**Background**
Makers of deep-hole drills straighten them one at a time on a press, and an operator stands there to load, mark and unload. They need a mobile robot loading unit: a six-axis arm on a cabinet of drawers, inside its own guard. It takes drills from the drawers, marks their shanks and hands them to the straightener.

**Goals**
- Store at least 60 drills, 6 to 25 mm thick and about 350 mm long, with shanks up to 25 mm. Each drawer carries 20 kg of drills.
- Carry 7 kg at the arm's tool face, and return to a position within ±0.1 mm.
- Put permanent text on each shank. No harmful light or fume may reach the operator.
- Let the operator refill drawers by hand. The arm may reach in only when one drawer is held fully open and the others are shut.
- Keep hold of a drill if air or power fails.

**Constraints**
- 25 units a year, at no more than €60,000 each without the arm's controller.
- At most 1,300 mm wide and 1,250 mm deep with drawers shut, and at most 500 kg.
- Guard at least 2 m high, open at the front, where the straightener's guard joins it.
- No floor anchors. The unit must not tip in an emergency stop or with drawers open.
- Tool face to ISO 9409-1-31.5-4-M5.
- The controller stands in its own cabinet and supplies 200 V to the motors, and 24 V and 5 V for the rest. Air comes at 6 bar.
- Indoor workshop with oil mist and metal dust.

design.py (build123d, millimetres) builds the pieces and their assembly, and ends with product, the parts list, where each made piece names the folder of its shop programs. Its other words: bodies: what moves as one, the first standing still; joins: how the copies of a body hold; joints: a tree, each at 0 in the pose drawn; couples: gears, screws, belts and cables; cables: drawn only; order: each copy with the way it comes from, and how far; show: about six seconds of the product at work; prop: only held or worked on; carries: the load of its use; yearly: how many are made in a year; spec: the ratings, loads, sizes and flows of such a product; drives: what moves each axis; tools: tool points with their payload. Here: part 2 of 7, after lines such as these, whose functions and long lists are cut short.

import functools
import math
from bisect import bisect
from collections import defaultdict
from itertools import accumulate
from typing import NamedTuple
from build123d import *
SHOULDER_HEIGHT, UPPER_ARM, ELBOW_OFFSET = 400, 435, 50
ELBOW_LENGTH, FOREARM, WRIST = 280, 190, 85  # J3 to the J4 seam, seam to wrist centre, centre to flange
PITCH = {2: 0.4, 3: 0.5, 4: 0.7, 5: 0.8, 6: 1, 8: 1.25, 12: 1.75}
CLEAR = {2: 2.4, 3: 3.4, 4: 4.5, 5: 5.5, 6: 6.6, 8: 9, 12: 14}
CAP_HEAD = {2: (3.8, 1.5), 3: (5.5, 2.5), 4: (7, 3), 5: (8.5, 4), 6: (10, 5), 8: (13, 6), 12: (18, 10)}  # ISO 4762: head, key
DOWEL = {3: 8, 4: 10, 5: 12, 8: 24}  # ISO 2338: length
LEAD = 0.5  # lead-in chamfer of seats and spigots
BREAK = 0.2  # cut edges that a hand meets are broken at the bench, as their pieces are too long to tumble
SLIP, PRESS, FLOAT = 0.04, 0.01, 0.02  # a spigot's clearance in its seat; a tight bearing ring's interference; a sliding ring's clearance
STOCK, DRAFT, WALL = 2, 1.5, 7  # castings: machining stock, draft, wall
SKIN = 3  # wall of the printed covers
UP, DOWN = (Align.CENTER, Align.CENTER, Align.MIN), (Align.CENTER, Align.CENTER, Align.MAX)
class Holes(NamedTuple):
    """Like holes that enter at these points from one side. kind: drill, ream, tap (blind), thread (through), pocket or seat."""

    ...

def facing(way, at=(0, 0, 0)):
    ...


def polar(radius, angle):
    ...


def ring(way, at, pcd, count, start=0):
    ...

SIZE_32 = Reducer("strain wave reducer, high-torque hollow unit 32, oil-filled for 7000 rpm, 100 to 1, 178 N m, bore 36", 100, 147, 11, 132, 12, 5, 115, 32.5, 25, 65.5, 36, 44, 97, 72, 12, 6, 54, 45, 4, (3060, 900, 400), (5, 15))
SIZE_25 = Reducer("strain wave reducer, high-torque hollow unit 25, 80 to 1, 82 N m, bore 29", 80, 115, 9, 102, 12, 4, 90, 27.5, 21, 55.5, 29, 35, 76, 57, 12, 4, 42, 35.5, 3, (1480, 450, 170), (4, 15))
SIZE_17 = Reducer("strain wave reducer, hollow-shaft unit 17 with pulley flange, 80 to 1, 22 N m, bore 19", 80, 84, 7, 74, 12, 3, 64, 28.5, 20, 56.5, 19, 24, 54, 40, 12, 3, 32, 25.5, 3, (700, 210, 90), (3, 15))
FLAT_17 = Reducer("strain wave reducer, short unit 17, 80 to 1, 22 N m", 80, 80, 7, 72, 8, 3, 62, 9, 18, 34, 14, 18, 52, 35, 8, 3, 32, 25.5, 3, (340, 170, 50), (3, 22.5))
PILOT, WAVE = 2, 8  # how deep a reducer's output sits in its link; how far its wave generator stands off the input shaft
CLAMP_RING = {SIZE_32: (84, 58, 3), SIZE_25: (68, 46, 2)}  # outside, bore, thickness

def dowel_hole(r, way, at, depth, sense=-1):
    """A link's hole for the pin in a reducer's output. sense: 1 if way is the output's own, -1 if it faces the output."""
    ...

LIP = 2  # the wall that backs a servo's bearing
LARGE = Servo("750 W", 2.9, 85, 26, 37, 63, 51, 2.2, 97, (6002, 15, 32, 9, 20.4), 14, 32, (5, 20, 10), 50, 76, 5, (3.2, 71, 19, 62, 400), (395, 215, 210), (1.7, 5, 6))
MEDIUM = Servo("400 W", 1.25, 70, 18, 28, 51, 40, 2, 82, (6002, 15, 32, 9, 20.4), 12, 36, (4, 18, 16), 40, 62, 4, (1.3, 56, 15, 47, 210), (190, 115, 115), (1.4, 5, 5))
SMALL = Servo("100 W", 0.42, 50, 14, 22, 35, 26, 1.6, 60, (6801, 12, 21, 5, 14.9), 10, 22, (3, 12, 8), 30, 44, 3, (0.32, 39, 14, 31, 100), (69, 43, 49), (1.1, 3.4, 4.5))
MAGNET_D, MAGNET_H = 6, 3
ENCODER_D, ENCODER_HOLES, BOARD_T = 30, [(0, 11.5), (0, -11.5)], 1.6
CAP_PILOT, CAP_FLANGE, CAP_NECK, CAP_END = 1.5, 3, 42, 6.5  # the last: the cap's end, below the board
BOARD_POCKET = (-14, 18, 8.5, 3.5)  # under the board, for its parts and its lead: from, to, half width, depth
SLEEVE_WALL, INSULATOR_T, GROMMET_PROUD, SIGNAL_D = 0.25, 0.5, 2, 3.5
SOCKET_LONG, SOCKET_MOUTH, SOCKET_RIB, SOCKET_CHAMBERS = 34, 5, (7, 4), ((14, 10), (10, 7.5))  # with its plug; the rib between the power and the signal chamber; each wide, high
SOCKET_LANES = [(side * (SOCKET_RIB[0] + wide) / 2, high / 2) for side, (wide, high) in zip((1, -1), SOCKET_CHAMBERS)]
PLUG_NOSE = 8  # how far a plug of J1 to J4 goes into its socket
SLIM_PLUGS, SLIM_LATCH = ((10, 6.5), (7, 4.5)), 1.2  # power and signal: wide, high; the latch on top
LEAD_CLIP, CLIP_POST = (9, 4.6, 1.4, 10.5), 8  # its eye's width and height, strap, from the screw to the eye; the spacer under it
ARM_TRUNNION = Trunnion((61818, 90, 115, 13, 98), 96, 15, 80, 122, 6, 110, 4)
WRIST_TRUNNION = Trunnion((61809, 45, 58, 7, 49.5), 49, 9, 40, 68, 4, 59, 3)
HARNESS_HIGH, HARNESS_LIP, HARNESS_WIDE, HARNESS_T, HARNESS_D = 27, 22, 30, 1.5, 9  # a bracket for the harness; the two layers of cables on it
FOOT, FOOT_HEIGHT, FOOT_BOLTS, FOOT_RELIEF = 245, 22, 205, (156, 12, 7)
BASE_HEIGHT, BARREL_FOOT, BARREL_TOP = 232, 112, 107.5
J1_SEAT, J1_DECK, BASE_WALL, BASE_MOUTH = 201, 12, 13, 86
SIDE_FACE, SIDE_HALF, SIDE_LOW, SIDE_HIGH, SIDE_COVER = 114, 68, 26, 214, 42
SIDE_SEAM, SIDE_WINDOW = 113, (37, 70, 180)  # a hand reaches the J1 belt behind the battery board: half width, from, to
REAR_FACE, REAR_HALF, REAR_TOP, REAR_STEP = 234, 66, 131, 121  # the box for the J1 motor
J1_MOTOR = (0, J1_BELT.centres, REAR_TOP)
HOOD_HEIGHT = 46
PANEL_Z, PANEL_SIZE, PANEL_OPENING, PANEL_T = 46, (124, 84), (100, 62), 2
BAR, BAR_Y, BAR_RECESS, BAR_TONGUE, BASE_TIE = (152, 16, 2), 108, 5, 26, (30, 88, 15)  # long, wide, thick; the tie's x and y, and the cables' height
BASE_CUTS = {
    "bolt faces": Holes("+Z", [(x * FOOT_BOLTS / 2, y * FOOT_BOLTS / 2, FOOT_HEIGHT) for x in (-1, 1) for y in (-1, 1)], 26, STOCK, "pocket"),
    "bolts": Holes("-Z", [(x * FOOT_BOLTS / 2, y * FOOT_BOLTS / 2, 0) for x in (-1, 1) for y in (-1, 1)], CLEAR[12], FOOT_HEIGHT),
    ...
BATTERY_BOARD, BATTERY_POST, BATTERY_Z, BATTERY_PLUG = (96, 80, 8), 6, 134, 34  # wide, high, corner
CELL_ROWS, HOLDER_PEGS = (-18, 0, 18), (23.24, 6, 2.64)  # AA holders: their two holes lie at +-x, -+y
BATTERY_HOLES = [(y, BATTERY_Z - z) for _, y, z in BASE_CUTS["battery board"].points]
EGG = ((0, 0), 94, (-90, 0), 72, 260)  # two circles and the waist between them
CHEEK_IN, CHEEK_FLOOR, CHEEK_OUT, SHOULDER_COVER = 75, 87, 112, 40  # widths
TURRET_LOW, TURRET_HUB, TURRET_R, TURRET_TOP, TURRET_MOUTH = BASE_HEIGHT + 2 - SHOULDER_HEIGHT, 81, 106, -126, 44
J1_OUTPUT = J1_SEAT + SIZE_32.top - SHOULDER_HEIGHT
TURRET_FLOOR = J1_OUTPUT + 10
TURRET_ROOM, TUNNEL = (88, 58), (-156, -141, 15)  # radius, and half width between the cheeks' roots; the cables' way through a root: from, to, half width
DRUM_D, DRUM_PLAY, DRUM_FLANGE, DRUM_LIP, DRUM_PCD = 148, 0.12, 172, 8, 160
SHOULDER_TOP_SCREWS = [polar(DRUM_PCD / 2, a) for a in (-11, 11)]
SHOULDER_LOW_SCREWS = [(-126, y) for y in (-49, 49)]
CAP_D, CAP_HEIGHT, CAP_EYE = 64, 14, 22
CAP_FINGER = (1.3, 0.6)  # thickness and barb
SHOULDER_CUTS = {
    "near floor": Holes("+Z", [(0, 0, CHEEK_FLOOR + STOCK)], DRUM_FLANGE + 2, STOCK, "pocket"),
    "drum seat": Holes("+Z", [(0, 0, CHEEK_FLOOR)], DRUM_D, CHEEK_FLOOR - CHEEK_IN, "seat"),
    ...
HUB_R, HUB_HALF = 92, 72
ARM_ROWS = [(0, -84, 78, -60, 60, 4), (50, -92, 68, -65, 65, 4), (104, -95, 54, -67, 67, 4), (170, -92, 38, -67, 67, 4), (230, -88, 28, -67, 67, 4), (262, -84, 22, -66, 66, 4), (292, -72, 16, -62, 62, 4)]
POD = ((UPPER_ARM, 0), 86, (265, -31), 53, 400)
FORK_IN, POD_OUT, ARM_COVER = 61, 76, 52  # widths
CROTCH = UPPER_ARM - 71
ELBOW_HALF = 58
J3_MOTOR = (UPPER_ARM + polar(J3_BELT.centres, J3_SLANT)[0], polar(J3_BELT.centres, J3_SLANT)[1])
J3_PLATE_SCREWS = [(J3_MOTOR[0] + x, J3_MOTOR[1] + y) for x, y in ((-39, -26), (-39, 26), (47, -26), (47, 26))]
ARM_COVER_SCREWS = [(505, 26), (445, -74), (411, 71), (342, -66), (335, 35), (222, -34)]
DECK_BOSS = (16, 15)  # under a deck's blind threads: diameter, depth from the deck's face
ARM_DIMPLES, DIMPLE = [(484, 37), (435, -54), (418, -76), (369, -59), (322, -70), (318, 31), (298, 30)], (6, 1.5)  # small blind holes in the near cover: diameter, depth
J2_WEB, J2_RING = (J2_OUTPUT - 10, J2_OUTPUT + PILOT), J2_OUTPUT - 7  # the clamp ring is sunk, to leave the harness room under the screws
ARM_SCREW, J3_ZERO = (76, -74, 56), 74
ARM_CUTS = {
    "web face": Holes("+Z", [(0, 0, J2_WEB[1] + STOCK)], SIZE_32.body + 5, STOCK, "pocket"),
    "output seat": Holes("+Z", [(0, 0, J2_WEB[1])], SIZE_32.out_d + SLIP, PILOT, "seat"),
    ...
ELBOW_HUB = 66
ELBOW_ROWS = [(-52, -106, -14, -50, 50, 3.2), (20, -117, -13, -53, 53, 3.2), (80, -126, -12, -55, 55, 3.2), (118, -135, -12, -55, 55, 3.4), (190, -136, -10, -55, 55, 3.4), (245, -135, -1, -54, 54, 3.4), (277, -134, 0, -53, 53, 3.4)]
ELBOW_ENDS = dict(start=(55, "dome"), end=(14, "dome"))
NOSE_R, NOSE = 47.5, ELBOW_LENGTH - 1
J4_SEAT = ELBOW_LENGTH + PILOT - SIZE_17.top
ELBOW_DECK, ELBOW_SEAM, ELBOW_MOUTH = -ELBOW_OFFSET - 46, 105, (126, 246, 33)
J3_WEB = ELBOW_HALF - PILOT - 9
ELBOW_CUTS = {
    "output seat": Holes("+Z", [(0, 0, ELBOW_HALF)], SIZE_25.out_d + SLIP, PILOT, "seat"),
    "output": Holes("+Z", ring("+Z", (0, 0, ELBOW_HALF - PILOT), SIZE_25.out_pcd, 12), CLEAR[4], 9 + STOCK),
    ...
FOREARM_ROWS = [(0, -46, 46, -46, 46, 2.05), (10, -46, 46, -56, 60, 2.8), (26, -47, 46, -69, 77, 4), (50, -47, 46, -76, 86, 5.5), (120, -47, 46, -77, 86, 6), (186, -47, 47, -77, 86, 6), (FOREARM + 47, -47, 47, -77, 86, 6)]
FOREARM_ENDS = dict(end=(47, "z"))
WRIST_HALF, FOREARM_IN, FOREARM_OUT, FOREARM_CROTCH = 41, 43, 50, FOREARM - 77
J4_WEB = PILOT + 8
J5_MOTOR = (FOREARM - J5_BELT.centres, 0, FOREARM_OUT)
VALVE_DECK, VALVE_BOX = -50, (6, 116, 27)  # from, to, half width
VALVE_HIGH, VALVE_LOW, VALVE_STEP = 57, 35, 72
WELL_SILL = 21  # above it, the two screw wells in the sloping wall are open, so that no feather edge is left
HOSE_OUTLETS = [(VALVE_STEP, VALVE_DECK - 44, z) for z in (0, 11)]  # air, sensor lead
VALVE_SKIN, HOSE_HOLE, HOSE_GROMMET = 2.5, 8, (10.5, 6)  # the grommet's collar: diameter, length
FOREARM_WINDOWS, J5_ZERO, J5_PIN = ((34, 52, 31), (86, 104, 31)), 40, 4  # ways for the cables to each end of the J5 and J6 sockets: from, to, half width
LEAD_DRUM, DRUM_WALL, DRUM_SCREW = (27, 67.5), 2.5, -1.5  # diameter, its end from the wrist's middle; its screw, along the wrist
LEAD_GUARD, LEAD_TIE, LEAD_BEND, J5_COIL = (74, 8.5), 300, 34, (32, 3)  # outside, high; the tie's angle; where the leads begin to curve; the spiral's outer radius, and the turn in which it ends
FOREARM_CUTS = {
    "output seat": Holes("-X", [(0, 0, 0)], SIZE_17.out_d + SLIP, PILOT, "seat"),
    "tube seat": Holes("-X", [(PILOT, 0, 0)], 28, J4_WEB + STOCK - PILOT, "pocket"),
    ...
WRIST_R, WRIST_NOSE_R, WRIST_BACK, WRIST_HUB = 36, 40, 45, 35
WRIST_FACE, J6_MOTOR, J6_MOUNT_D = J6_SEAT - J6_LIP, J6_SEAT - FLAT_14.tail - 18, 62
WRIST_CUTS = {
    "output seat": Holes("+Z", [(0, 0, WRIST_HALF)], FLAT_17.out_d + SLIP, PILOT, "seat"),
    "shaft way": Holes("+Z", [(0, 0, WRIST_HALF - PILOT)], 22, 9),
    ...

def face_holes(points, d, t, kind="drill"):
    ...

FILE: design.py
# ================================================================ shaping
def section(x, y0, y1, z0, z1, n, slope):
    """The outline across X at x. n: 2 an ellipse, 6 nearly square. Both halves lean in from the parting by slope."""
    y, half, edges = (y0 + y1) / 2, (y1 - y0) / 2, []
    for high in (z1, z0):
        lean = min(slope * abs(high), 0.6 * half)
        turns = [k * math.pi / 400 for k in range(401)]
        rise = [abs(math.sin(t)) ** (2 / n) if 0 < k < 400 else 0 for k, t in enumerate(turns)]
        fine = [Vector(x, y + (half - lean * r) * math.copysign(abs(math.cos(t)) ** (2 / n), math.cos(t)), high * r) for t, r in zip(turns, rise)]
        run = [0, *accumulate((b - a).length for a, b in zip(fine, fine[1:]))]
        spots = [(bisect(run, s := run[-1] * k / 16) - 1, s) for k in range(1, 16)]
        points = [fine[0], *(fine[i] + (fine[i + 1] - fine[i]) * ((s - run[i]) / (run[i + 1] - run[i])) for i, s in spots), fine[-1]]
        ways = [Vector(0, -lean, way * high).normalized() * (run[-1] / 16) for way in (1, -1)]
        edges.append(Edge.make_spline(points, ways, parameters=list(range(17)), scale=False))
    return Wire(edges)


def rounded(row, depth, how):
    """Rows that close an end over depth, as a "dome" or as a barrel about "z"."""
    x, y0, y1, z0, z1, n = row
    y, out = (y0 + y1) / 2, []
    for f in (0.12, 0.2, 0.3, 0.4, 0.5, 0.6, 0.7, 0.8, 0.87, 0.93, 0.97, 0.99, 1):
        fz = f if how == "dome" else 1 - (1 - f) ** 4 * 0.3
        out.append((x + depth * (1 - math.sqrt(1 - f * f)), y + (y0 - y) * f, y + (y1 - y) * f, z0 * fz, z1 * fz, n))
    return out


def even(rows):
    """Rows at even steps, on curves that pass through the given ones and never overshoot them."""
    steps = [math.hypot(b[0] - a[0], max(abs(v - u) for u, v in zip(a[1:5], b[1:5]))) for a, b in zip(rows, rows[1:])]
    rates = [[(v - u) / h for u, v in zip(a, b)] for a, b, h in zip(rows, rows[1:], steps)]
    slopes = [rates[0], *([2 * p * q / (p + q) if p * q > 0 else 0 for p, q in zip(a, b)] for a, b in zip(rates, rates[1:])), rates[-1]]
    out, count = [], min(max(round(sum(steps) / 11), 20), 40)
    for i in range(count):
        s, k = i * sum(steps) / (count - 1), 0
        while k < len(steps) - 1 and s > steps[k]:
            s, k = s - steps[k], k + 1
        t, h = s / steps[k], steps[k]
        out.append([(1 + 2 * t) * (1 - t) ** 2 * a + t * (1 - t) ** 2 * h * p + t * t * (3 - 2 * t) * b + t * t * (t - 1) * h * q for a, b, p, q in zip(rows[k], rows[k + 1], slopes[k], slopes[k + 1])])
    return out


def lofted(rows, wall=0.0, start=None, end=None):
    """A smooth solid along X through rows (x, y0, y1, z0, z1, n), parted at z = 0; with wall, the room inside it."""
    if wall:
        near = [(rows[max(k - 1, 0)], rows[min(k + 1, len(rows) - 1)]) for k in range(len(rows))]
        rows = [(r[0], *(r[i] + wall * math.hypot(1, (b[i] - a[i]) / (b[0] - a[0])) * (1 if i % 2 else -1) for i in range(1, 5)), r[5]) for r, (a, b) in zip(rows, near)]
    for way, how in ((1, start), (-1, end)):
        if how:
            first, *rest = rows[::way]
            rows = (rounded((first[0] + way * wall, *first[1:]), way * (how[0] - wall), how[1]) + rest)[::way]
    rows = even(rows)
    near = [(rows[max(k - 1, 0)], rows[min(k + 1, len(rows) - 1)]) for k in range(len(rows))]
    steep = [min(math.hypot(1, max(abs(b[1] - a[1]), abs(b[2] - a[2])) / (b[0] - a[0])), 4) for a, b in near]
    return Solid.make_loft([section(*r, math.tan(math.radians(DRAFT)) * s) for r, s in zip(rows, steep)])


def waisted(outline, grow=0.0):
    """Two circles joined by hollow arcs, grown all round."""
    a, ra, b, rb, waist = outline
    a, b = Vector(*a), Vector(*b)
    span, along = (b - a).length, (b - a).normalized()
    run = ((ra + waist) ** 2 - (rb + waist) ** 2 + span**2) / (2 * span)
    left, right = [a + along * run + Vector(-along.Y, along.X) * side * math.sqrt((ra + waist) ** 2 - run**2) for side in (1, -1)]
    on = lambda centre, r, toward: centre + (toward - centre).normalized() * (r + grow)
    with BuildSketch() as sketch:
        with BuildLine():
            ThreePointArc(on(a, ra, left), a - along * (ra + grow), on(a, ra, right))
            ThreePointArc(on(a, ra, right), right + ((a + b) / 2 - right).normalized() * (waist - grow), on(b, rb, right))
            ThreePointArc(on(b, rb, right), b + along * (rb + grow), on(b, rb, left))
            ThreePointArc(on(b, rb, left), left + ((a + b) / 2 - left).normalized() * (waist - grow), on(a, ra, left))
        make_face()
    return sketch.face() if sketch.face().normal_at().Z > 0 else -sketch.face()


def oblong(x0, x1, y0, y1, radius):
    with BuildSketch() as sketch:
        with Locations(((x0 + x1) / 2, (y0 + y1) / 2)):
            RectangleRounded(x1 - x0, y1 - y0, radius)
    return sketch.face()


def slab(face, low, high, mode=Mode.ADD, taper=0):
    """Extrudes a face of the XY plane from one height to another."""
    extrude(Pos(0, 0, low) * face, high - low, dir=(0, 0, 1), taper=taper, mode=mode)


def drafted(face, half, edge=0):
    """A pad to both sides of the parting, with draft and rounded edges."""
    with BuildPart() as pad:
        extrude(face, half, taper=DRAFT)
        if edge:
            fillet(pad.edges().group_by(Axis.Z)[-1], edge)
        mirror(about=Plane.XY)
    return pad.part


def lean(height):
    return height * math.tan(math.radians(DRAFT))


def disc(d, at=(0, 0)):
    return Face(Wire.make_circle(d / 2, Plane((*at, 0))))


def rod(d, low, high, at=(0, 0), mode=Mode.ADD):
    with Locations((*at, low)):
        Cylinder(d / 2, high - low, align=UP, mode=mode)


def block(x0, x1, y0, y1, z0, z1, mode=Mode.ADD):
    with Locations(((x0 + x1) / 2, (y0 + y1) / 2, (z0 + z1) / 2)):
        Box(abs(x1 - x0), abs(y1 - y0), abs(z1 - z0), mode=mode)


def turned(profile, axis=Axis.Z):
    """A solid of revolution from (radius, place along the axis) corners; a third number rounds that corner."""
    plane = Plane.XZ if axis == Axis.Z else Plane((0, 0, 0), x_dir=(0, 1, 0), z_dir=(0, 0, -1))
    with BuildPart() as part:
        with BuildSketch(plane) as sketch:
            with BuildLine():
                Polyline(*[p[:2] for p in profile], close=True)
            make_face()
            for p in profile:
                if len(p) > 2:
                    fillet(sketch.vertices().sort_by_distance(p[:2])[0], p[2])
        revolve(axis=axis)
    return part.part


def cut_holes(*patterns):
    """Sinks hole patterns into the part being built. A blind thread or a reamed hole has its core hole below it, a seat its lead-in."""
    tools = []
    for holes in patterns:
        r, deep = holes.d / 2, -holes.depth
        profile = [(0, 0), (r, 0), (r, deep), (0, deep)]
        if holes.kind in ("tap", "ream"):
            core, below = (r - PITCH[holes.d] / 2, deep - 2 * PITCH[holes.d]) if holes.kind == "tap" else (r - 0.1, deep - 2)
            profile[3:] = [(core, deep), (core, below), (0, below - 0.6 * core)]
        if holes.kind == "seat":
            profile[1:2] = [(r + LEAD, 0), (r, -LEAD)]
        tool = turned(profile)
        tools += [facing(holes.way, p) * tool for p in holes.points]
    add(tools, mode=Mode.SUBTRACT)


def break_ends(part):
    """Breaks the cut edges at both ends of an extrusion along z."""
    chamfer(part.edges().filter_by(Plane.XY), BREAK)


def well_radius(screw):
    return CAP_HEAD[screw][0] / 2 + 0.6


def screw_wells(shell, way, seats, screw, floor=4):
    """Bosses in a cover that reach down to their seats, each with a well for the screw's head."""
    head = CAP_HEAD[screw][0]
    for seat in seats:
        add(facing(way, seat) * Solid.make_cylinder(head / 2 + 2.5, 90) & shell)
    tool = turned([(0, -1), (CLEAR[screw] / 2, -1), (CLEAR[screw] / 2, floor), (well_radius(screw), floor), (well_radius(screw), 90), (0, 90)])
    add([facing(way, seat) * tool for seat in seats], mode=Mode.SUBTRACT)


def pillow(outline, low, height, edge, inset=0.0):
    """The body of a side cover: drafted walls and a full round edge."""
    with BuildPart() as part:
        slab(waisted(outline, -inset), low, low + height - inset, taper=4)
        fillet(part.edges().group_by(Axis.Z)[-1], edge - inset)
    return part.part


# ================================================================ base
@functools.cache
def base_blank():
    top = BASE_HEIGHT + STOCK
    with BuildPart() as blank:
        slab(oblong(-FOOT / 2, FOOT / 2, -FOOT / 2, FOOT / 2, 18), -STOCK, FOOT_HEIGHT, taper=DRAFT)
        fillet(blank.edges().group_by(Axis.Z)[-1], 3)
        add(turned([(0, 0), (BARREL_FOOT + 6, 0), (BARREL_FOOT + 6, FOOT_HEIGHT), (BARREL_FOOT - 0.6, FOOT_HEIGHT + 9, 12), (BARREL_TOP, top), (0, top)]))
        for face, high in ((oblong(-SIDE_FACE - 7.5, -40, -SIDE_HALF - 6, SIDE_HALF + 6, 12), SIDE_HIGH), (oblong(-REAR_HALF - 4, REAR_HALF + 4, 40, REAR_FACE + 5, 12), REAR_TOP + STOCK)):
            slab(face, -STOCK, high, taper=DRAFT)
    return blank.part


@functools.cache
def base_room():
    under = J1_SEAT - J1_DECK
    with BuildPart() as room:
        add(turned([(0, -STOCK), (BARREL_FOOT - BASE_WALL, -STOCK), (BARREL_TOP - BASE_WALL, under, 6), (SIZE_32.body / 2 - 3, under), (SIZE_32.body / 2 - 3, J1_SEAT + STOCK), (BASE_MOUTH - 1, J1_SEAT + STOCK, 6), (BASE_MOUTH, BASE_HEIGHT + STOCK), (0, BASE_HEIGHT + STOCK)]))
        slab(oblong(8 - SIDE_FACE, -40, 6 - SIDE_HALF, SIDE_HALF - 6, 5), -STOCK, under - 4)
        slab(oblong(WALL - REAR_HALF, REAR_HALF - WALL, 40, REAR_FACE - 8, 4), -STOCK, REAR_TOP - 10)
        rod(LARGE.case + 6, REAR_TOP - 20, REAR_TOP + STOCK, J1_MOTOR[:2])
        block(-40, 40, 80, REAR_STEP, REAR_TOP + 12, REAR_TOP + HOOD_HEIGHT - 5)  # window for the belt
    return room.part


def panel_outline(size, radius):
    return Plane((0, REAR_FACE, PANEL_Z), x_dir=(1, 0, 0), z_dir=(0, 1, 0)) * oblong(-size[0] / 2, size[0] / 2, -size[1] / 2, size[1] / 2, radius)


def side_window():
    half, low, high = SIDE_WINDOW
    return Plane.YZ.offset(-SIDE_FACE) * oblong(-half, half, low, high, 9)


def bar_recess():
    return oblong(-BAR[0] / 2 - 8, BAR[0] / 2 + 8, BAR_Y - BAR[1] / 2 - 2, BAR_Y + BAR[1] / 2 + 2, 8.5)


def make_harness_bar():
    (long, wide, thick), (x, _, _) = BAR, BASE_TIE
    with BuildPart() as bar:
        with BuildSketch():
            add(oblong(-long / 2, long / 2, BAR_Y - wide / 2, BAR_Y + wide / 2, 3))
            add(oblong(x - HARNESS_WIDE / 2, x + HARNESS_WIDE / 2, BAR_Y - wide / 2 - BAR_TONGUE, BAR_Y, 3))
        extrude(amount=thick)
        cut_holes(face_holes([p[:2] for p in BASE_CUTS["harness bar"].points], CLEAR[4], thick))
    return bar.part


def make_base():
    with BuildPart() as base:
        add(base_blank())
        add(base_room(), mode=Mode.SUBTRACT)
        block(-FOOT, FOOT, -FOOT, FOOT, -9, 0, Mode.SUBTRACT)
        block(-FOOT, FOOT, -FOOT, FOOT, BASE_HEIGHT, BASE_HEIGHT + 9, Mode.SUBTRACT)
        block(-FOOT, FOOT, REAR_STEP, FOOT, REAR_TOP, BASE_HEIGHT, Mode.SUBTRACT)
        block(-FOOT, FOOT, REAR_FACE, FOOT, 0, BASE_HEIGHT, Mode.SUBTRACT)
        block(-FOOT, -SIDE_FACE, -FOOT, FOOT, SIDE_LOW, BASE_HEIGHT, Mode.SUBTRACT)
        slab(oblong(-FOOT_RELIEF[0] / 2, FOOT_RELIEF[0] / 2, -FOOT, FOOT_RELIEF[1] - FOOT / 2, 11), 0, FOOT_RELIEF[2], Mode.SUBTRACT)
        slab(bar_recess(), 0, BAR_RECESS, Mode.SUBTRACT)
        extrude(panel_outline(PANEL_OPENING, 9), -8, mode=Mode.SUBTRACT)
        extrude(side_window(), 8, mode=Mode.SUBTRACT)
        cut_holes(*BASE_CUTS.values())
    return base.part


def make_battery_cover():
    def shape(inset):
        with BuildPart() as part:
            with BuildSketch(Plane.XZ) as side:
                out = inset - SIDE_FACE - SIDE_COVER
                Polygon((-SIDE_FACE, SIDE_LOW + 1 + inset), (-SIDE_FACE, SIDE_HIGH - inset), (out, SIDE_HIGH - 4 - inset), (out, SIDE_LOW + 16 + inset), align=None)
                fillet(side.vertices().group_by(Axis.X)[0], 10 - inset)
            extrude(amount=SIDE_HALF - inset, both=True)
            fillet([e for e in part.edges() if abs(e.center().Y) > 1 and e.center().X < -SIDE_FACE - 1], 6 - inset)
        return part.part

    shell = shape(0)
    with BuildPart() as cover:
        add(shell)
        add(shape(SKIN), mode=Mode.SUBTRACT)
        screw_wells(shell, "-X", BASE_CUTS["side cover"].points, 4)
        for z in (SIDE_SEAM, SIDE_HIGH - 14):  # grip grooves
            for y in (-SIDE_HALF, SIDE_HALF):
                block(-SIDE_FACE - SIDE_COVER + 6, -SIDE_FACE, y - 1.4, y + 1.4, z - 2, z + 2, Mode.SUBTRACT)
    return cover.part


def make_belt_hood():
    top = REAR_TOP + HOOD_HEIGHT
    with BuildPart() as outer:
        slab(oblong(1 - REAR_HALF, REAR_HALF - 1, 60, REAR_FACE - 1, 12), REAR_TOP, top)
        fillet(outer.edges().group_by(Axis.Z)[-1], 8)
    with BuildPart() as inner:
        slab(oblong(1 + SKIN - REAR_HALF, REAR_HALF - 1 - SKIN, 60, REAR_FACE - 1 - SKIN, 12 - SKIN), REAR_TOP, top - SKIN)
        fillet(inner.edges().group_by(Axis.Z)[-1], 8 - SKIN)
    with BuildPart() as hood:
        add(outer.part)
        add(inner.part, mode=Mode.SUBTRACT)
        rod(2 * BARREL_FOOT - 2, REAR_TOP, top, mode=Mode.SUBTRACT)
        block(-FOOT, FOOT, 0, REAR_STEP + 1, REAR_TOP, REAR_TOP + STOCK + 1, Mode.SUBTRACT)
        screw_wells(outer.part, "+Z", BASE_CUTS["hood"].points, 4)
    return hood.part


# ================================================================ shoulder
def turret():
    hub = J1_OUTPUT - PILOT - STOCK
    return turned([(0, hub), (TURRET_HUB, hub), (TURRET_HUB, TURRET_LOW - STOCK), (TURRET_R, TURRET_LOW - STOCK), (TURRET_R - 1, TURRET_LOW + 12, 12), (92, TURRET_TOP - 14, 20), (56, TURRET_TOP), (0, TURRET_TOP)], Axis.X)


@functools.cache
def shoulder_blank():
    with BuildPart() as blank:
        add(drafted(waisted(EGG, lean(CHEEK_OUT)), CHEEK_OUT + STOCK))
        add(turret())
    return blank.part


@functools.cache
def shoulder_room():
    hub, boss = J1_OUTPUT - PILOT - STOCK, TURRET_FLOOR + STOCK
    with BuildPart() as tray:
        slab(waisted(EGG, -6), CHEEK_FLOOR + STOCK, CHEEK_OUT + STOCK)
        slab(waisted(EGG, -6) - disc(2 * EGG[1] - 4), CHEEK_IN + 9, CHEEK_OUT)
        for x, y in SHOULDER_LOW_SCREWS:  # lugs for the cover
            extrude(Location((x, y, CHEEK_IN), (0, 0, math.copysign(126, y))) * oblong(-7, 20, -7, 7, 6), CHEEK_OUT, mode=Mode.SUBTRACT)
    (radius, half), (low, high, wide) = TURRET_ROOM, TUNNEL
    with BuildPart() as hollow:  # the cheeks stand on solid roots to each side of it
        add(turned([(0, boss), (48, boss, 10), (radius, boss + 6, 4), (radius - 2, TURRET_TOP - 21, 5), (55, TURRET_TOP - WALL), (0, TURRET_TOP - WALL)], Axis.X))
        extrude(Plane.XZ * oblong(boss - 3, TURRET_TOP, -half, half, 12), radius, both=True, mode=Mode.INTERSECT)
    with BuildPart() as room:
        block(TURRET_LOW, 120, -120, 120, -CHEEK_IN, CHEEK_IN)
        add(turret(), mode=Mode.SUBTRACT)
        add(hollow.part)
        add(turned([(0, hub), (22, hub), (22, boss + 1), (TURRET_MOUTH, boss + 1), (TURRET_MOUTH, TURRET_TOP + 1), (0, TURRET_TOP + 1)], Axis.X))
        slab(oblong(low, high, -wide, wide, 5), -CHEEK_FLOOR, CHEEK_FLOOR)
        add([tray.part, tray.part.mirror(Plane.XY)])
        rod(DRUM_D - 6, 0, CHEEK_OUT)
        rod(ARM_TRUNNION.pilot - 6, -CHEEK_OUT, 0)
    return room.part


def make_shoulder():
    with BuildPart() as shoulder:
        add(shoulder_blank())
        add(shoulder_room(), mode=Mode.SUBTRACT)
        for side in (-1, 1):
            block(-200, 200, -200, 200, side * CHEEK_OUT, side * 200, Mode.SUBTRACT)
        add(turned([(0, -200), (120, -200), (120, TURRET_LOW), (TURRET_HUB, TURRET_LOW), (TURRET_HUB, J1_OUTPUT - PILOT), (0, J1_OUTPUT - PILOT)], Axis.X), mode=Mode.SUBTRACT)
        cut_holes(*SHOULDER_CUTS.values())
    return shoulder.part


def shoulder_cover_seats(near):
    return [(*p, CHEEK_FLOOR + DRUM_LIP * near) for p in SHOULDER_TOP_SCREWS] + [(*p, CHEEK_OUT) for p in SHOULDER_LOW_SCREWS]


def make_shoulder_cover(near):
    shell, top = pillow(EGG, CHEEK_OUT, SHOULDER_COVER, 16), CHEEK_OUT + SHOULDER_COVER
    seats = shoulder_cover_seats(near)
    with BuildPart() as cover:
        add(shell)
        add(pillow(EGG, CHEEK_OUT, SHOULDER_COVER, 16, SKIN), mode=Mode.SUBTRACT)
        for x, y, z in seats[:2]:
            rod(12, z, CHEEK_OUT, (x, y))
        screw_wells(shell, "+Z", seats, 4)
        if near:
            rod(CAP_D - 10, top - SKIN, top, mode=Mode.SUBTRACT)
    return cover.part


def make_shoulder_cap():
    """The cream cap over the J2 encoder. Six long fingers snap behind the cover's wall, and are pressed in from behind to free it."""
    r, neck, root, eye, (thick, barb) = CAP_D / 2, CAP_D / 2 - 5.1, CAP_HEIGHT - 4, CAP_EYE / 2, CAP_FINGER
    with BuildPart() as cap:
        add(turned([(neck + 1.5, root), (neck + 1.5, 0), (r, 0), (r - 1, CAP_HEIGHT, 6), (eye, CAP_HEIGHT), (eye - 1, CAP_HEIGHT - 3), (3, CAP_HEIGHT - 3), (3, CAP_HEIGHT - 1), (0, CAP_HEIGHT - 1),
                    (0, CAP_HEIGHT - 5), (eye + 1, CAP_HEIGHT - 5), (eye + 2, CAP_HEIGHT - 2.5), (neck - thick, CAP_HEIGHT - 2.5), (neck - thick, root)]))
        with BuildSketch(Plane.XZ):
            Polygon((neck - thick, -7), (neck - 0.2, -7), (neck + barb, -SKIN - 1), (neck + barb, -SKIN), (neck, -SKIN), (neck, root), (neck - thick, root), align=None)
        finger = revolve(axis=Axis.Z, revolution_arc=22, mode=Mode.PRIVATE)
        with PolarLocations(0, 6):
            add(finger)
    return cap.part


def make_turret_lid():
    with BuildPart() as lid:
        add(turned([(TURRET_MOUTH - 3, -3), (TURRET_MOUTH - 1, -3), (TURRET_MOUTH - 1, 0), (55, 0), (55, SKIN, 1.5), (42, SKIN), (24, 10, 30), (0, 10), (0, 10 - SKIN), (23.5, 10 - SKIN, 27), (TURRET_MOUTH - 3, 0)]))
        cut_holes(Holes("+Z", [(0, z, SKIN) for _, _, z in SHOULDER_CUTS["lid"].points], CLEAR[3], SKIN))
    return lid.part


# ================================================================ upper arm
@functools.cache
def arm_blank():
    with BuildPart() as blank:
        add(lofted(ARM_ROWS))
        add(drafted(disc(2 * HUB_R), HUB_HALF + STOCK, 4))
        add(drafted(waisted(POD, lean(POD_OUT)), POD_OUT + STOCK))
    return blank.part


def fork_gap(grow):
    """The room between the upper arm's cheeks; its front is cut back for the folded elbow."""
    with BuildPart() as gap:
        with BuildSketch() as side:
            Polygon((CROTCH - grow, -130), (560, -130), (560, 130), (280, 130), (280, 45 - grow), (CROTCH - grow, 17 - grow * 0.7), align=None)
            fillet(side.vertices().sort_by_distance((CROTCH, 17))[0], 12)
        extrude(amount=FORK_IN + grow, both=True)
        fillet([e for e in gap.edges() if abs(e.center().Z) > 1 and e.center().X < CROTCH + 1], 3)
    return gap.part


@functools.cache
def arm_room():
    behind = ARM_TRUNNION.bearing[3] + 4 - HUB_HALF
    with BuildPart() as room:
        add(lofted(ARM_ROWS, WALL))
        add(drafted(waisted(POD, lean(POD_OUT) - WALL), POD_OUT - 12))
        block(CROTCH - WALL, 600, -200, 200, -90, 90, Mode.SUBTRACT)
        add(fork_gap(WALL), mode=Mode.SUBTRACT)
        rod(2 * HUB_R - 4, -90, 90, mode=Mode.SUBTRACT)
        for side, spots in ((1, ARM_COVER_SCREWS[3:] + J3_PLATE_SCREWS), (-1, ARM_COVER_SCREWS[3:])):  # bosses under the decks
            for at in spots:
                rod(DECK_BOSS[0], *sorted((side * (POD_OUT - DECK_BOSS[1]), side * POD_OUT)), at, Mode.SUBTRACT)
        rod(20, 40, HUB_HALF, ARM_SCREW[:2], Mode.SUBTRACT)
        rod(MEDIUM.case + 4, -POD_OUT - STOCK, POD_OUT + STOCK, J3_MOTOR)
        rod(SIZE_32.od + 15, J2_WEB[1] + STOCK, HUB_HALF + STOCK)
        rod(SIZE_32.od + 15, behind, J2_WEB[0] - STOCK)
        block(60, 115, -44, 8, behind, J2_WEB[0] + 3)  # way for the harness
        rod(SIZE_32.shaft + 8, behind, 0)
        rod(ARM_TRUNNION.bearing[2] - 7, -HUB_HALF - STOCK, behind)
        rod(SIZE_25.body - 6, 0, POD_OUT + STOCK, (UPPER_ARM, 0))
        rod(ARM_TRUNNION.pilot - 6, -POD_OUT - STOCK, 0, (UPPER_ARM, 0))
        add(fork_gap(0))
    return room.part


def make_upper_arm():
    with BuildPart() as arm:
        add(arm_blank())
        add(arm_room(), mode=Mode.SUBTRACT)
        for side in (-1, 1):
            block(-100, 100, -100, 100, side * HUB_HALF, side * 90, Mode.SUBTRACT)
            block(200, 600, -100, 100, side * POD_OUT, side * 90, Mode.SUBTRACT)
        cut_holes(*ARM_CUTS.values())
    return arm.part


def make_arm_cover(near):
    shell = pillow(POD, POD_OUT, ARM_COVER, 20)
    with BuildPart() as cover:
        add(shell)
        add(pillow(POD, POD_OUT, ARM_COVER, 20, SKIN), mode=Mode.SUBTRACT)
        screw_wells(shell, "+Z", [(*p, POD_OUT) for p in ARM_COVER_SCREWS], 4)
        if near:
            floor = pillow(POD, POD_OUT, ARM_COVER, 20, DIMPLE[1])
            add([Pos(*at, POD_OUT) * Solid.make_cylinder(DIMPLE[0] / 2, ARM_COVER + 1) - floor for at in ARM_DIMPLES], mode=Mode.SUBTRACT)
        else:
            mirror(about=Plane.XY, mode=Mode.REPLACE)
    return cover.part


# ================================================================ elbow
@functools.cache
def elbow_skin(wall=0):
    return lofted(ELBOW_ROWS, wall, **ELBOW_ENDS)


def along_j4(profile):
    return Pos(0, -ELBOW_OFFSET) * turned(profile, Axis.X)


@functools.cache
def elbow_blank():
    with BuildPart() as blank:
        add(elbow_skin())
        add(drafted(disc(2 * ELBOW_HUB), ELBOW_HALF + STOCK, 3))
        add(along_j4([(0, 240), (NOSE_R, 240), (NOSE_R, NOSE + STOCK), (0, NOSE + STOCK)]))
    return blank.part


@functools.cache
def elbow_room():
    behind, (x0, x1, half) = ARM_TRUNNION.bearing[3] + 4 - ELBOW_HALF, ELBOW_MOUTH
    with BuildPart() as room:
        add(elbow_skin(6))
        block(J4_SEAT - 12, 300, -150, 20, -70, 70, Mode.SUBTRACT)
        block(ELBOW_SEAM - 6, 300, -150, ELBOW_DECK + 13, -70, 70, Mode.SUBTRACT)
        rod(2 * ELBOW_HUB + 2, J3_WEB - STOCK, 70, mode=Mode.SUBTRACT)
        rod(2 * ELBOW_HUB + 2, -70, behind, mode=Mode.SUBTRACT)
        rod(22, -70, behind + 2, ELBOW_CUTS["zero"].points[0][:2], Mode.SUBTRACT)
        rod(2 * ELBOW_HUB - 18, behind, J3_WEB - STOCK)
        rod(SIZE_25.shaft + 7, 0, ELBOW_HALF + STOCK)
        rod(ARM_TRUNNION.bearing[2] - 7, -ELBOW_HALF - STOCK, 0)
        extrude(Plane.XZ.offset(-ELBOW_DECK - 20) * oblong(x0, x1, -half, half, 10), 30)
        block(ELBOW_SEAM + STOCK, 300, -150, ELBOW_DECK - STOCK, -70, 70)
        add(along_j4([(0, 235), (SIZE_17.body / 2 - 2, 235), (SIZE_17.body / 2 - 2, J4_SEAT + STOCK), (SIZE_17.od / 2 - 2, J4_SEAT + STOCK), (SIZE_17.od / 2 - 2, NOSE + STOCK), (0, NOSE + STOCK)]))
    return room.part

def make_elbow():
    with BuildPart() as elbow:
        add(elbow_blank())
        add(elbow_room(), mode=Mode.SUBTRACT)
        for side in (-1, 1):
            block(-80, 80, -80, 80, side * ELBOW_HALF, side * 70, Mode.SUBTRACT)
        block(NOSE, 300, -150, 20, -70, 70, Mode.SUBTRACT)
        block(ELBOW_SEAM, 300, -150, ELBOW_DECK, -70, 70, Mode.SUBTRACT)
        cut_holes(*ELBOW_CUTS.values())
    return elbow.part


def make_elbow_cover():
    with BuildPart() as cover:
        add(elbow_skin())
        add(elbow_skin(SKIN), mode=Mode.SUBTRACT)
        screw_wells(elbow_skin(1), "-Y", ELBOW_CUTS["cover"].points, 3)
        block(ELBOW_SEAM + 0.6, 300, -150, ELBOW_DECK, -70, 70, Mode.INTERSECT)
    return cover.part


# ================================================================ forearm
@functools.cache
def forearm_skin(wall=0):
    return lofted(FOREARM_ROWS, wall, **FOREARM_ENDS)


@functools.cache
def forearm_blank():
    x0, x1, half = VALVE_BOX
    with BuildPart() as blank:
        add(forearm_skin())
        add(turned([(0, -STOCK), (44.5, -STOCK), (44.5, 6), (0, 6)], Axis.X))
        add(drafted(oblong(x0 - 1, x1 + 1, VALVE_DECK - STOCK, -25, 3), half + 1))
    return blank.part


@functools.cache
def forearm_room():
    with BuildPart() as room:
        extrude(Plane.YZ.offset(J4_WEB + STOCK + 10) * oblong(-39, 39, -38, 38, 12), FOREARM_CROTCH - WALL - J4_WEB - STOCK - 10)
        add(turned([(0, -STOCK), (11.5, -STOCK), (11.5, J4_WEB + STOCK), (34, J4_WEB + STOCK), (37, 24), (25, 24), (25, FOREARM_CROTCH + 1), (0, FOREARM_CROTCH + 1)], Axis.X))
        rod(SMALL.case + 3, 0, 60, J5_MOTOR[:2])
        for x0, x1, half in FOREARM_WINDOWS:
            slab(oblong(x0, x1, -half, half, 6), -60, 0)
        extrude(Plane.XZ * oblong(FOREARM_CROTCH, 300, -FOREARM_IN, FOREARM_IN, 4), 70, both=True)
        rod(FLAT_17.body - 5, 0, 60, (FOREARM, 0))
        rod(WRIST_TRUNNION.pilot - 5, -60, 0, (FOREARM, 0))
        for side in (-1, 1):
            block(-10, 300, -70, 70, side * (FOREARM_OUT + STOCK), side * 100)
    return room.part


def make_forearm():
    with BuildPart() as forearm:
        add(forearm_blank())
        add(forearm_room(), mode=Mode.SUBTRACT)
        block(0, 300, VALVE_DECK, 70, -FOREARM_OUT, FOREARM_OUT, Mode.INTERSECT)
        cut_holes(*FOREARM_CUTS.values())
    return forearm.part


def make_forearm_cover(near):
    side, holes = (1, FOREARM_CUTS["near cover"]) if near else (-1, FOREARM_CUTS["far cover"])
    with BuildPart() as cover:
        add(forearm_skin())
        add(forearm_skin(2.5), mode=Mode.SUBTRACT)
        screw_wells(forearm_skin(1), holes.way, holes.points, 3)
        block(-10, 300, -70, 70, side * FOREARM_OUT, side * 100, Mode.INTERSECT)
    return cover.part


def make_valve_cover():
    x0, x1, half = VALVE_BOX

    def shape(inset):
        with BuildPart() as part:
            with BuildSketch() as side:
                high, low = VALVE_DECK - VALVE_HIGH + inset, VALVE_DECK - VALVE_LOW + inset
                Polygon((x0 + inset, VALVE_DECK), (x0 + 14 + inset, high), (VALVE_STEP - inset, high), (VALVE_STEP - inset, low), (x1 - inset, low), (x1 - inset, VALVE_DECK), align=None)
            extrude(amount=half - inset, both=True, dir=(0, 0, 1))
            fillet([e for e in part.edges() if e.center().Y < VALVE_DECK - 1], 5 - inset)
        return part.part

    shell = shape(0)
    with BuildPart() as cover:
        add(shell)
        add(shape(VALVE_SKIN), mode=Mode.SUBTRACT)
        screw_wells(shell, "-Y", FOREARM_CUTS["valve cover"].points, 3)
        for x, _, z in FOREARM_CUTS["valve cover"].points[:2]:
            block(x0, x, VALVE_DECK - VALVE_HIGH, VALVE_DECK - WELL_SILL, z - well_radius(3), z + well_radius(3), Mode.SUBTRACT)
        cut_holes(Holes("+X", HOSE_OUTLETS, HOSE_HOLE, VALVE_SKIN + 0.5))
    return cover.part


def make_hose_grommet(bore):
    """Its collar stands on z = 0, and its lip closes behind the cover's wall."""
    (collar, long), neck, lip = HOSE_GROMMET, HOSE_HOLE / 2, HOSE_HOLE / 2 + 0.6
    return turned([(bore / 2, long), (collar / 2 - 1, long), (collar / 2, 0), (neck, 0), (neck, -VALVE_SKIN), (lip, -VALVE_SKIN), (neck - 0.5, -VALVE_SKIN - 1.5), (bore / 2, -VALVE_SKIN - 1.5)])


# ================================================================ wrist
@functools.cache
def wrist_blank():
    face = WRIST_FACE + STOCK
    with BuildPart() as blank:
        add(turned([(0, -WRIST_BACK), (WRIST_R, -WRIST_BACK, 24), (WRIST_R, 22, 30), (WRIST_NOSE_R, 42, 30), (WRIST_NOSE_R, face), (0, face)], Axis.X))
        add(drafted(disc(2 * WRIST_HUB), WRIST_HALF + STOCK))
    return blank.part


@functools.cache
def wrist_room():
    face, r = WRIST_FACE + STOCK, J6_MOUNT_D / 2
    with BuildPart() as room:
        add(turned([(0, 5 - WRIST_BACK), (r + 0.5, 5 - WRIST_BACK, 19), (r + 0.5, WRIST_FACE - 14), (r - 1.5, WRIST_FACE - 11), (r - 1.5, face), (0, face)], Axis.X))
        rod(WRIST_TRUNNION.bearing[2] - 5, -WRIST_HALF - STOCK, 0)
    return room.part


def make_wrist():
    with BuildPart() as wrist:
        add(wrist_blank())
        add(wrist_room(), mode=Mode.SUBTRACT)
        block(-60, WRIST_FACE, -60, 60, -WRIST_HALF, WRIST_HALF, Mode.INTERSECT)
        cut_holes(*WRIST_CUTS.values())
    return wrist.part


# ================================================================ servos
def servo_housing_profile(s):
    """Outside and bore of a turned piece, each as (radius, z) corners from the top down."""
    r, seat, step = s.case / 2, (s.bearing[2] + FLOAT) / 2, s.stator / 2 - s.rim + 0.5
    outside = [(s.pilot / 2 - LEAD, 2), (s.pilot / 2, 2 - LEAD), (s.pilot / 2, 0), (r - 1, 0), (r, -1), (r, s.case_end)]
    bore = [(s.bearing[4] / 2 + 2, 2), (s.bearing[4] / 2 + 2, -LIP), (seat, -LIP), (seat, LEAD - s.front), (seat + LEAD, -s.front), (step, -s.front), (step, s.stack_top), (s.stator / 2 + 0.025, s.stack_top), (s.stator / 2 + 0.025, s.case_end + LEAD), (s.stator / 2 + LEAD, s.case_end)]
    return outside, bore


def lathe_part(profile, *patterns):
    outside, bore = profile
    with BuildPart() as part:
        add(turned(outside + (bore[::-1] or [(0, outside[-1][1]), (0, outside[0][1])])))
        if patterns:
            cut_holes(*patterns)
    return part.part


def tie_screws(s, z):
    return ring("-Z", (0, 0, z), 2 * s.tie, 4, 45)


def servo_housing_cuts(s):
    return {"mount": Holes("+Z", ring("+Z", (0, 0, 0), s.pcd, 4, 45), s.screw, s.front, "thread"), "ties": Holes("-Z", tie_screws(s, s.case_end), 3, 9, "tap")}


DRUM_THREAD = Holes("+X", [(SMALL.case / 2, 0, DRUM_SCREW - J6_MOTOR)], 3, 5.5, "thread")  # J6's housing carries the lead drum


def make_servo_housing(s, *more):
    return lathe_part(servo_housing_profile(s), *servo_housing_cuts(s).values(), *more)


def servo_shield_profile(s):
    """The rear bearing slides in its seat; a rim round the brake's face centres the cap."""
    r, seat, top, way, rim = s.case / 2, (s.bearing[2] + FLOAT) / 2, s.case_end + LIP, s.bearing[4] / 2 + 1, s.cup[1] + SLIP / 2
    outside = [(seat + 2.5, s.rear), (seat + 2.5, top), (s.stator / 2 - LEAD, top), (s.stator / 2, top - LEAD), (s.stator / 2, s.case_end), (r, s.case_end), (r, s.cap_seat)]
    bore = [(seat + LEAD, s.rear), (seat, s.rear - LEAD), (seat, s.shield_end + LIP), (way, s.shield_end + LIP), (way, s.shield_end), (rim, s.shield_end), (rim, s.cap_seat)]
    return outside, bore


def lead_hole(s):
    return (s.brake[1] + s.leads[1]) / 2


def servo_shield_cuts(s):
    thick, rim = s.bearing[3] + LIP, s.bearing[3] + CAP_PILOT
    return {"ties": Holes("-Z", tie_screws(s, s.cap_seat), CLEAR[3], rim),
            "brake": Holes("-Z", ring("-Z", (0, 0, s.shield_end), s.brake[3], 3, 60), 3, thick, "thread"),
            "earth": Holes("-Z", [(0, s.tie, s.cap_seat)], 3, rim, "thread"),
            "leads": Holes("-Z", [(lead_hole(s), 0, s.shield_end)], s.leads[1], thick)}


def make_servo_shield(s):
    return lathe_part(servo_shield_profile(s), *servo_shield_cuts(s).values())


def make_lead_sleeve(s):
    return make_ring(s.leads[1] - 0.1, s.leads[1] - 0.1 - 2 * SLEEVE_WALL, s.bearing[3] + LIP + INSULATOR_T)


def make_insulator(s, rear):
    """Lies between the end windings and the bare metal; the rear one lets the lead sleeve through."""
    with BuildPart() as insulator:
        with BuildSketch():
            Circle(s.stator / 2 - s.rim + 0.3)
            Circle(s.gap_d / 2 - 2, mode=Mode.SUBTRACT)
            if rear:
                with Locations((lead_hole(s) + s.leads[1] / 2, 0)):
                    SlotCenterToCenter(s.leads[1], s.leads[1] + 0.2, mode=Mode.SUBTRACT)
        extrude(amount=INSULATOR_T)
    return insulator.part


def make_wave_washer(s):
    od, bore, thick, high = s.wave
    rims = [Edge.make_spline([(*polar(d / 2, a), (high - thick) * (1 + math.cos(math.radians(3 * a))) / 2) for a in range(0, 360, 10)], periodic=True) for d in (bore, od)]
    with BuildPart() as washer:
        extrude(Face.make_surface_from_curves(*rims), thick, dir=(0, 0, 1))
    return washer.part


def brake_seat(s):
    """Diameter of the shaft under the brake's hub, and how far its flat lies from the axis."""
    return s.bearing[1] - 3, (s.bearing[1] - 3) / 2 - 0.7


def servo_shaft_profile(s, to_grind=0):
    """The shaft is of non-magnetic steel, so that the encoder's magnet in its end keeps its field."""
    stub, seat, shoulder, core, tail = s.shaft / 2 - 0.01, (s.bearing[1] + PRESS) / 2 + to_grind, s.bearing[4] / 2 - 0.3, s.bore / 2 - 0.015, brake_seat(s)[0] / 2 - 0.01
    top, bottom, rear = s.stack_top + 2, s.stack_top - s.stack - 2, s.rear
    outside = [(stub - LEAD, s.stub), (stub, s.stub - LEAD), (stub, 1), (seat, 0), (seat, -s.front), (shoulder, -s.front), (shoulder, top + 1.5), (core + 1.5, top + 1.5), (core + 1.5, top), (core, top),
               (core, bottom + LEAD), (core - LEAD, bottom), (shoulder, bottom), (shoulder, rear), (seat, rear), (seat, s.shield_end + 1.5), (tail, s.shield_end + 0.5), (tail, s.shaft_end + 0.3), (tail - 0.3, s.shaft_end)]
    return outside, []


def key_outline(s, x, tight=0):
    wide, long, start = s.key
    with BuildSketch(Plane((x, 0, start + long / 2), x_dir=(0, 0, 1), z_dir=(1, 0, 0))) as key:
        SlotOverall(long, wide - tight)
    return key.sketch


def key_floor(s):
    return s.shaft / 2 - 0.6 * s.key[0]  # DIN 6885


def make_servo_shaft(s):
    with BuildPart() as shaft:
        add(lathe_part(servo_shaft_profile(s)))
        extrude(key_outline(s, key_floor(s), 2 * PRESS), 10, dir=(1, 0, 0), mode=Mode.SUBTRACT)
        block(brake_seat(s)[1], 10, -10, 10, s.shaft_end, s.shield_end - 0.5, Mode.SUBTRACT)
        rod(MAGNET_D + 0.1, s.shaft_end, s.shaft_end + MAGNET_H, mode=Mode.SUBTRACT)
    return shaft.part


def make_key(s):
    with BuildPart() as key:
        extrude(key_outline(s, key_floor(s)), s.key[0], dir=(1, 0, 0))
    return key.part


def cut_keyway(s, low, high):
    rod(s.shaft, low, high, mode=Mode.SUBTRACT)
    block(0, key_floor(s) + s.key[0] + 0.2, -s.key[0] / 2 - 0.01, s.key[0] / 2 + 0.01, low, high, Mode.SUBTRACT)


def make_stator(s):
    with BuildPart() as stack:
        rod(s.stator, s.stack_top - s.stack, s.stack_top)
        rod(s.gap_d, s.stack_top - s.stack, s.stack_top, mode=Mode.SUBTRACT)
        rod(s.stator - 2 * s.rim - 3, s.stack_top - s.stack, s.stack_top, mode=Mode.SUBTRACT)
        rod(s.gap_d + 4, s.stack_top - s.stack, s.stack_top)
        with Locations((0, 0, s.stack_top)), PolarLocations((s.gap_d + s.stator) / 4 - 0.5, 6, 30):  # teeth
            Box((s.stator - s.gap_d) / 2 - 2, 4, s.stack, align=DOWN)
        rod(s.gap_d, s.stack_top - s.stack, s.stack_top, mode=Mode.SUBTRACT)
    return stack.part


def make_windings(s):
    with BuildPart() as coils:
        rod(s.stator - 2 * s.rim - 3, -s.front - 1 - s.wound, -s.front - 1)
        rod(s.gap_d + 4, -s.front - 1 - s.wound, -s.front - 1, mode=Mode.SUBTRACT)
        add(make_stator(s), mode=Mode.SUBTRACT)
    return coils.part


def make_rotor(s):
    with BuildPart() as rotor:
        rod(s.gap_d - 1.2, s.stack_top - s.stack - 2, s.stack_top + 2)
        rod(s.bore, s.stack_top - s.stack - 2, s.stack_top + 2, mode=Mode.SUBTRACT)
    return rotor.part


def make_brake(s):
    _, od, long, pcd, _ = s.brake
    hub, top = brake_seat(s)[0] / 2 + 3, s.shield_end
    with BuildPart() as brake:
        add(turned([(hub, top), (od / 2, top), (od / 2, top - long), (hub, top - long), (hub, top - 5.3), (pcd / 2 - 2.7, top - 5.3), (pcd / 2 - 2.7, top - 2.2), (hub, top - 2.2)]))
        cut_holes(Holes("-Z", ring("-Z", (0, 0, top - long), pcd, 3, 60), CLEAR[3], long))
    return brake.part


def make_brake_disc(s):
    (d, flat), top = brake_seat(s), s.shield_end
    with BuildPart() as hub:
        rod(d + 5, top - 9, top - 1)
        rod(s.brake[3] - 6.4, top - 5, top - 2.5)
        rod(d, top - 9, top - 1, mode=Mode.SUBTRACT)
        block(flat + 0.02, d / 2 + 0.5, -3.2, 3.2, top - 9, top - 1)
    return hub.part


def servo_cap_profile(s):
    """A cup over the brake, with a spigot in the shield and a seat that centres the encoder board."""
    (inner, outer), top, lip, floor, seat = s.cup, s.shield_end - 0.2, s.cap_seat - CAP_FLANGE, s.shaft_end - 2.5, s.board - BOARD_T
    neck, end = CAP_NECK / 2, seat - CAP_END
    outside = [(outer - 0.3, top), (outer, top - 0.3), (outer, s.cap_seat), (s.case / 2, s.cap_seat), (s.case / 2, lip), (outer, lip), (outer, floor - 1.5), (outer - LEAD, floor - 2), (neck, floor - 2), (neck, end + 1), (neck - 1, end)]
    return outside, [(inner, top), (inner, floor), (ENCODER_D / 2 + 0.05, floor), (ENCODER_D / 2 + 0.05, seat), (0, seat), (0, end)]


def servo_cap_cuts(s):
    return {"ties": Holes("+Z", tie_screws(s, s.cap_seat) + [(0, s.tie, s.cap_seat)], CLEAR[3], CAP_FLANGE),
            "board": Holes("+Z", [(*at, s.board - BOARD_T) for at in ENCODER_HOLES], 2, 4, "tap")}


def board_pocket():
    x0, x1, half, _ = BOARD_POCKET
    return oblong(x0, x1, -half, half, 6)


def make_servo_cap(s):
    wide, high = s.notch
    with BuildPart() as cap:
        add(lathe_part(servo_cap_profile(s), *servo_cap_cuts(s).values()))
        slab(board_pocket(), s.board - BOARD_T - BOARD_POCKET[3], s.shaft_end, Mode.SUBTRACT)
        block(0, s.case, -wide / 2, wide / 2, s.cap_seat - high, s.shield_end, Mode.SUBTRACT)
    return cap.part


def make_grommet(s):
    (wide, high), (inner, outer) = s.notch, s.cup
    with BuildPart() as grommet:
        block(inner, outer + GROMMET_PROUD, -wide / 2, wide / 2, s.cap_seat - high, s.cap_seat)
        cut_holes(*(Holes("+X", [(outer + GROMMET_PROUD, *at)], d, outer + GROMMET_PROUD - inner) for at, d in zip(s.outlets, (s.leads[2], SIGNAL_D))))
    return grommet.part


def plug_nose(k, play, mode):
    """The power plug's nose (0) and the encoder plug's (1) are of unlike size, so that each fits its own chamber only."""
    (y, _), (wide, high) = SOCKET_LANES[k], SOCKET_CHAMBERS[k]
    block(-SOCKET_MOUTH, PLUG_NOSE - SOCKET_MOUTH + play, y - wide / 2 + 1 - play, y + wide / 2 - 1 + play, 1 - play, high - 1 + play, mode)


def socket_body(x0, x1):
    block(x0, x1, -SOCKET_RIB[0] / 2, SOCKET_RIB[0] / 2, 0, SOCKET_RIB[1])
    for (y, z), (wide, high) in zip(SOCKET_LANES, SOCKET_CHAMBERS):
        block(x0, x1, y - wide / 2, y + wide / 2, 0, high)


def make_servo_socket():
    """On the leads of J1 to J4. Each of its chambers takes a plug of its own."""
    with BuildPart() as socket:
        socket_body(-SOCKET_MOUTH, SOCKET_LONG / 2)
        for k, ((y, _), (_, top)) in enumerate(zip(SOCKET_LANES, SOCKET_CHAMBERS)):
            plug_nose(k, 0.1, Mode.SUBTRACT)
            block(1 - SOCKET_MOUTH, 3 - SOCKET_MOUTH, y - 2, y + 2, top, top + 0.8)  # catch
        cut_holes(face_holes([(0, 0)], CLEAR[3], SOCKET_RIB[1]))
    return socket.part


def make_servo_plug(k):
    (y, _), (wide, top), x = SOCKET_LANES[k], SOCKET_CHAMBERS[k], -SOCKET_MOUTH
    with BuildPart() as plug:
        block(-SOCKET_LONG / 2, x, y - wide / 2, y + wide / 2, 0, top)
        plug_nose(k, 0, Mode.ADD)
        with BuildSketch(Plane.XZ.offset(-y)):  # latch
            Polygon((x - 5, top), (x - 5, top + 1), (x + 3.1, top + 1), (x + 3.1, top + 0.1), (x + 4.5, top + 0.1), (x + 5.5, top + 2), (x - 11, top + 2), (x - 11, top + 1), (x - 7, top + 1), (x - 7, top), align=None)
        extrude(amount=2, both=True)
    return plug.part


def slim_plug(k, play, mode):
    (y, z), (wide, high) = SOCKET_LANES[k], SLIM_PLUGS[k]
    block(-SOCKET_LONG / 2, SOCKET_MOUTH + play, y - wide / 2 - play, y + wide / 2 + play, z - high / 2 - play, z + high / 2 + play, mode)


def make_wrist_socket():
    """On the leads of J5 and J6. Each of its chambers takes a plug of its own, whose latch shows in a window."""
    with BuildPart() as socket:
        socket_body(-SOCKET_MOUTH, SOCKET_LONG / 2)
        for k, (y, z) in enumerate(SOCKET_LANES):
            slim_plug(k, 0.1, Mode.SUBTRACT)
            block(-3.1, 0.1, y - 1.6, y + 1.6, z, 2 * z, Mode.SUBTRACT)
        cut_holes(face_holes([(0, 0)], CLEAR[3], SOCKET_RIB[1]))
    return socket.part


def make_slim_plug(k):
    (y, z), (_, high) = SOCKET_LANES[k], SLIM_PLUGS[k]
    with BuildPart() as plug:
        slim_plug(k, 0, Mode.ADD)
        with BuildSketch(Plane.XZ.offset(-y)):  # latch
            Polygon((-3, z), (0, z), (0, z + high / 2), (-3, z + high / 2 + SLIM_LATCH), align=None)
        extrude(amount=1.5, both=True)
    return plug.part


LEAD_LEVELS = [LEAD_DRUM[1] - SIGNAL_D - SMALL.leads[2] / 2 - 0.7, LEAD_DRUM[1] - SIGNAL_D / 2 - 0.5]  # of the power and the encoder lead
LEAD_BAND = LEAD_DRUM[1] - LEAD_LEVELS[0] + SMALL.leads[2] / 2  # the two together
DRUM_FLOOR = SMALL.case / 2 + 4


def make_lead_drum():
    """A cup whose saddle lies on the J6 servo; z runs out through the trunnion from the wrist's middle."""
    (d, end), inner = LEAD_DRUM, LEAD_DRUM[0] / 2 - DRUM_WALL
    with BuildPart() as drum:
        add(turned([(0, DRUM_FLOOR - 10), (d / 2, DRUM_FLOOR - 10), (d / 2, end), (inner, end), (inner, DRUM_FLOOR), (0, DRUM_FLOOR)]))
        Cylinder(SMALL.case / 2, 2 * d, rotation=(0, 90, 0), mode=Mode.SUBTRACT)
        with Locations(Rot(0, 0, LEAD_TIE)):  # window for the tie
            block(inner - 2, d, -2, 2, end - LEAD_BAND - 2, end - LEAD_BAND, Mode.SUBTRACT)
        cut_holes(face_holes([(DRUM_SCREW, 0)], CLEAR[3], DRUM_FLOOR))
    return drum.part


def make_lead_guard():
    """A smooth floor for the spiral, over the trunnion's rim and screws. It stands on the forearm's deck."""
    (d, high), t = LEAD_GUARD, WRIST_TRUNNION
    rim, heads, roof = t.od / 2 + 0.3, (t.pcd - CAP_HEAD[t.screw][0]) / 2 - 0.5, t.flange + t.screw + 0.3
    ears = [(x - FOREARM, y) for x, y, _ in FOREARM_CUTS["lead guard"].points]
    with BuildPart() as guard:
        for at in ears:
            rod(10, 0, high, at)
        rod(2 * rim, 0, high, mode=Mode.SUBTRACT)
        add(turned([(t.bore / 2, t.flange + 0.3), (heads, t.flange + 0.3), (heads, roof), (rim, roof), (rim, 0), (d / 2, 0), (d / 2, high, 1.5), (t.bore / 2, high, 2)]))
        cut_holes(face_holes(ears, CLEAR[3], high), face_holes(ears, 6.4, high)._replace(depth=high - 4))
    return guard.part


def make_lead_clip():
    wide, high, strap, reach = LEAD_CLIP
    with BuildPart() as clip:
        extrude(Plane.YZ * oblong(-reach - wide / 2 - strap, -reach + wide / 2 + strap, 0, high + 2 * strap, high / 2 + strap - 0.3), 4, both=True)
        block(-4, 4, -reach, 4, 0, 2 * strap)
        extrude(Plane.YZ * oblong(-reach - wide / 2, -reach + wide / 2, strap, strap + high, high / 2 - 0.3), 4, both=True, mode=Mode.SUBTRACT)
        cut_holes(face_holes([(0, 0)], CLEAR[3], 2 * strap))
    return clip.part


def make_encoder_board():
    with BuildPart() as board:
        rod(ENCODER_D, 0, BOARD_T)
        cut_holes(face_holes(ENCODER_HOLES, CLEAR[2], BOARD_T))
    return board.part


def battery_outline():
    wide, high, corner = BATTERY_BOARD
    return oblong(-wide / 2, wide / 2, -high / 2, high / 2, corner)


def make_battery_board():
    with BuildPart() as board:
        slab(battery_outline(), 0, BOARD_T)
        x, y, d = HOLDER_PEGS
        cut_holes(face_holes(BATTERY_HOLES, 3.2, BOARD_T), face_holes([(s * x, row - s * y) for row in CELL_ROWS for s in (-1, 1)], d, BOARD_T))
    return board.part


# ================================================================ gearing
def make_reducer_housing(r):
    with BuildPart() as case:
        out, shaft, top = r.out_d / 2 + 0.45, r.shaft / 2 + 0.45, r.top - PILOT - 1
        add(turned([(shaft, -r.depth), (r.body / 2 - 0.8, -r.depth), (r.body / 2, 0.8 - r.depth), (r.body / 2, 0), (r.od / 2, 0), (r.od / 2, r.flange), (r.body / 2, r.flange), (r.body / 2, top - 0.5), (r.body / 2 - 0.5, top), (out, top), (out, 2), (shaft + WAVE, 2), (shaft + WAVE, -4), (shaft, -4)]))
        cut_holes(Holes("+Z", ring("+Z", (0, 0, r.flange), r.pcd, r.screws), CLEAR[r.screw], r.flange))
    return case.part


def output_threads(r):
    return Holes("+Z", ring("+Z", (0, 0, r.top), r.out_pcd, r.out_screws), r.out_screw, 1.6 * r.out_screw)


def input_threads(r):
    return Holes("-Z", ring("-Z", (0, 0, -r.tail), r.in_pcd, 6, 30), r.in_screw, 4.8)


def clamp_holes(r):
    return Holes("+Z", ring("+Z", (0, 0, CLAMP_RING[r][2]), r.out_pcd, r.out_screws), CLEAR[r.out_screw], CLAMP_RING[r][2])


def output_dowel(r):
    return dowel_hole(r, "+Z", (0, 0, r.top), DOWEL[r.pin[0]] / 2, 1)


def make_reducer_output(r):
    outside = [(r.out_d / 2 - LEAD, r.top), (r.out_d / 2, r.top - LEAD), (r.out_d / 2, 2.3)]
    return lathe_part((outside, [(r.shaft / 2 + 0.45, r.top), (r.shaft / 2 + 0.45, 2.3)]), output_threads(r), output_dowel(r))


GUARD_THREADS = Holes("+Z", ring("+Z", (0, 0, CLAMP_RING[SIZE_32][2]), SIZE_32.out_pcd, 2, 45), 3, CLAMP_RING[SIZE_32][2], "thread")


def make_clamp_ring(r, *more):
    with BuildPart() as clamp:
        add(make_ring(*CLAMP_RING[r]))
        cut_holes(clamp_holes(r), *more)
    return clamp.part
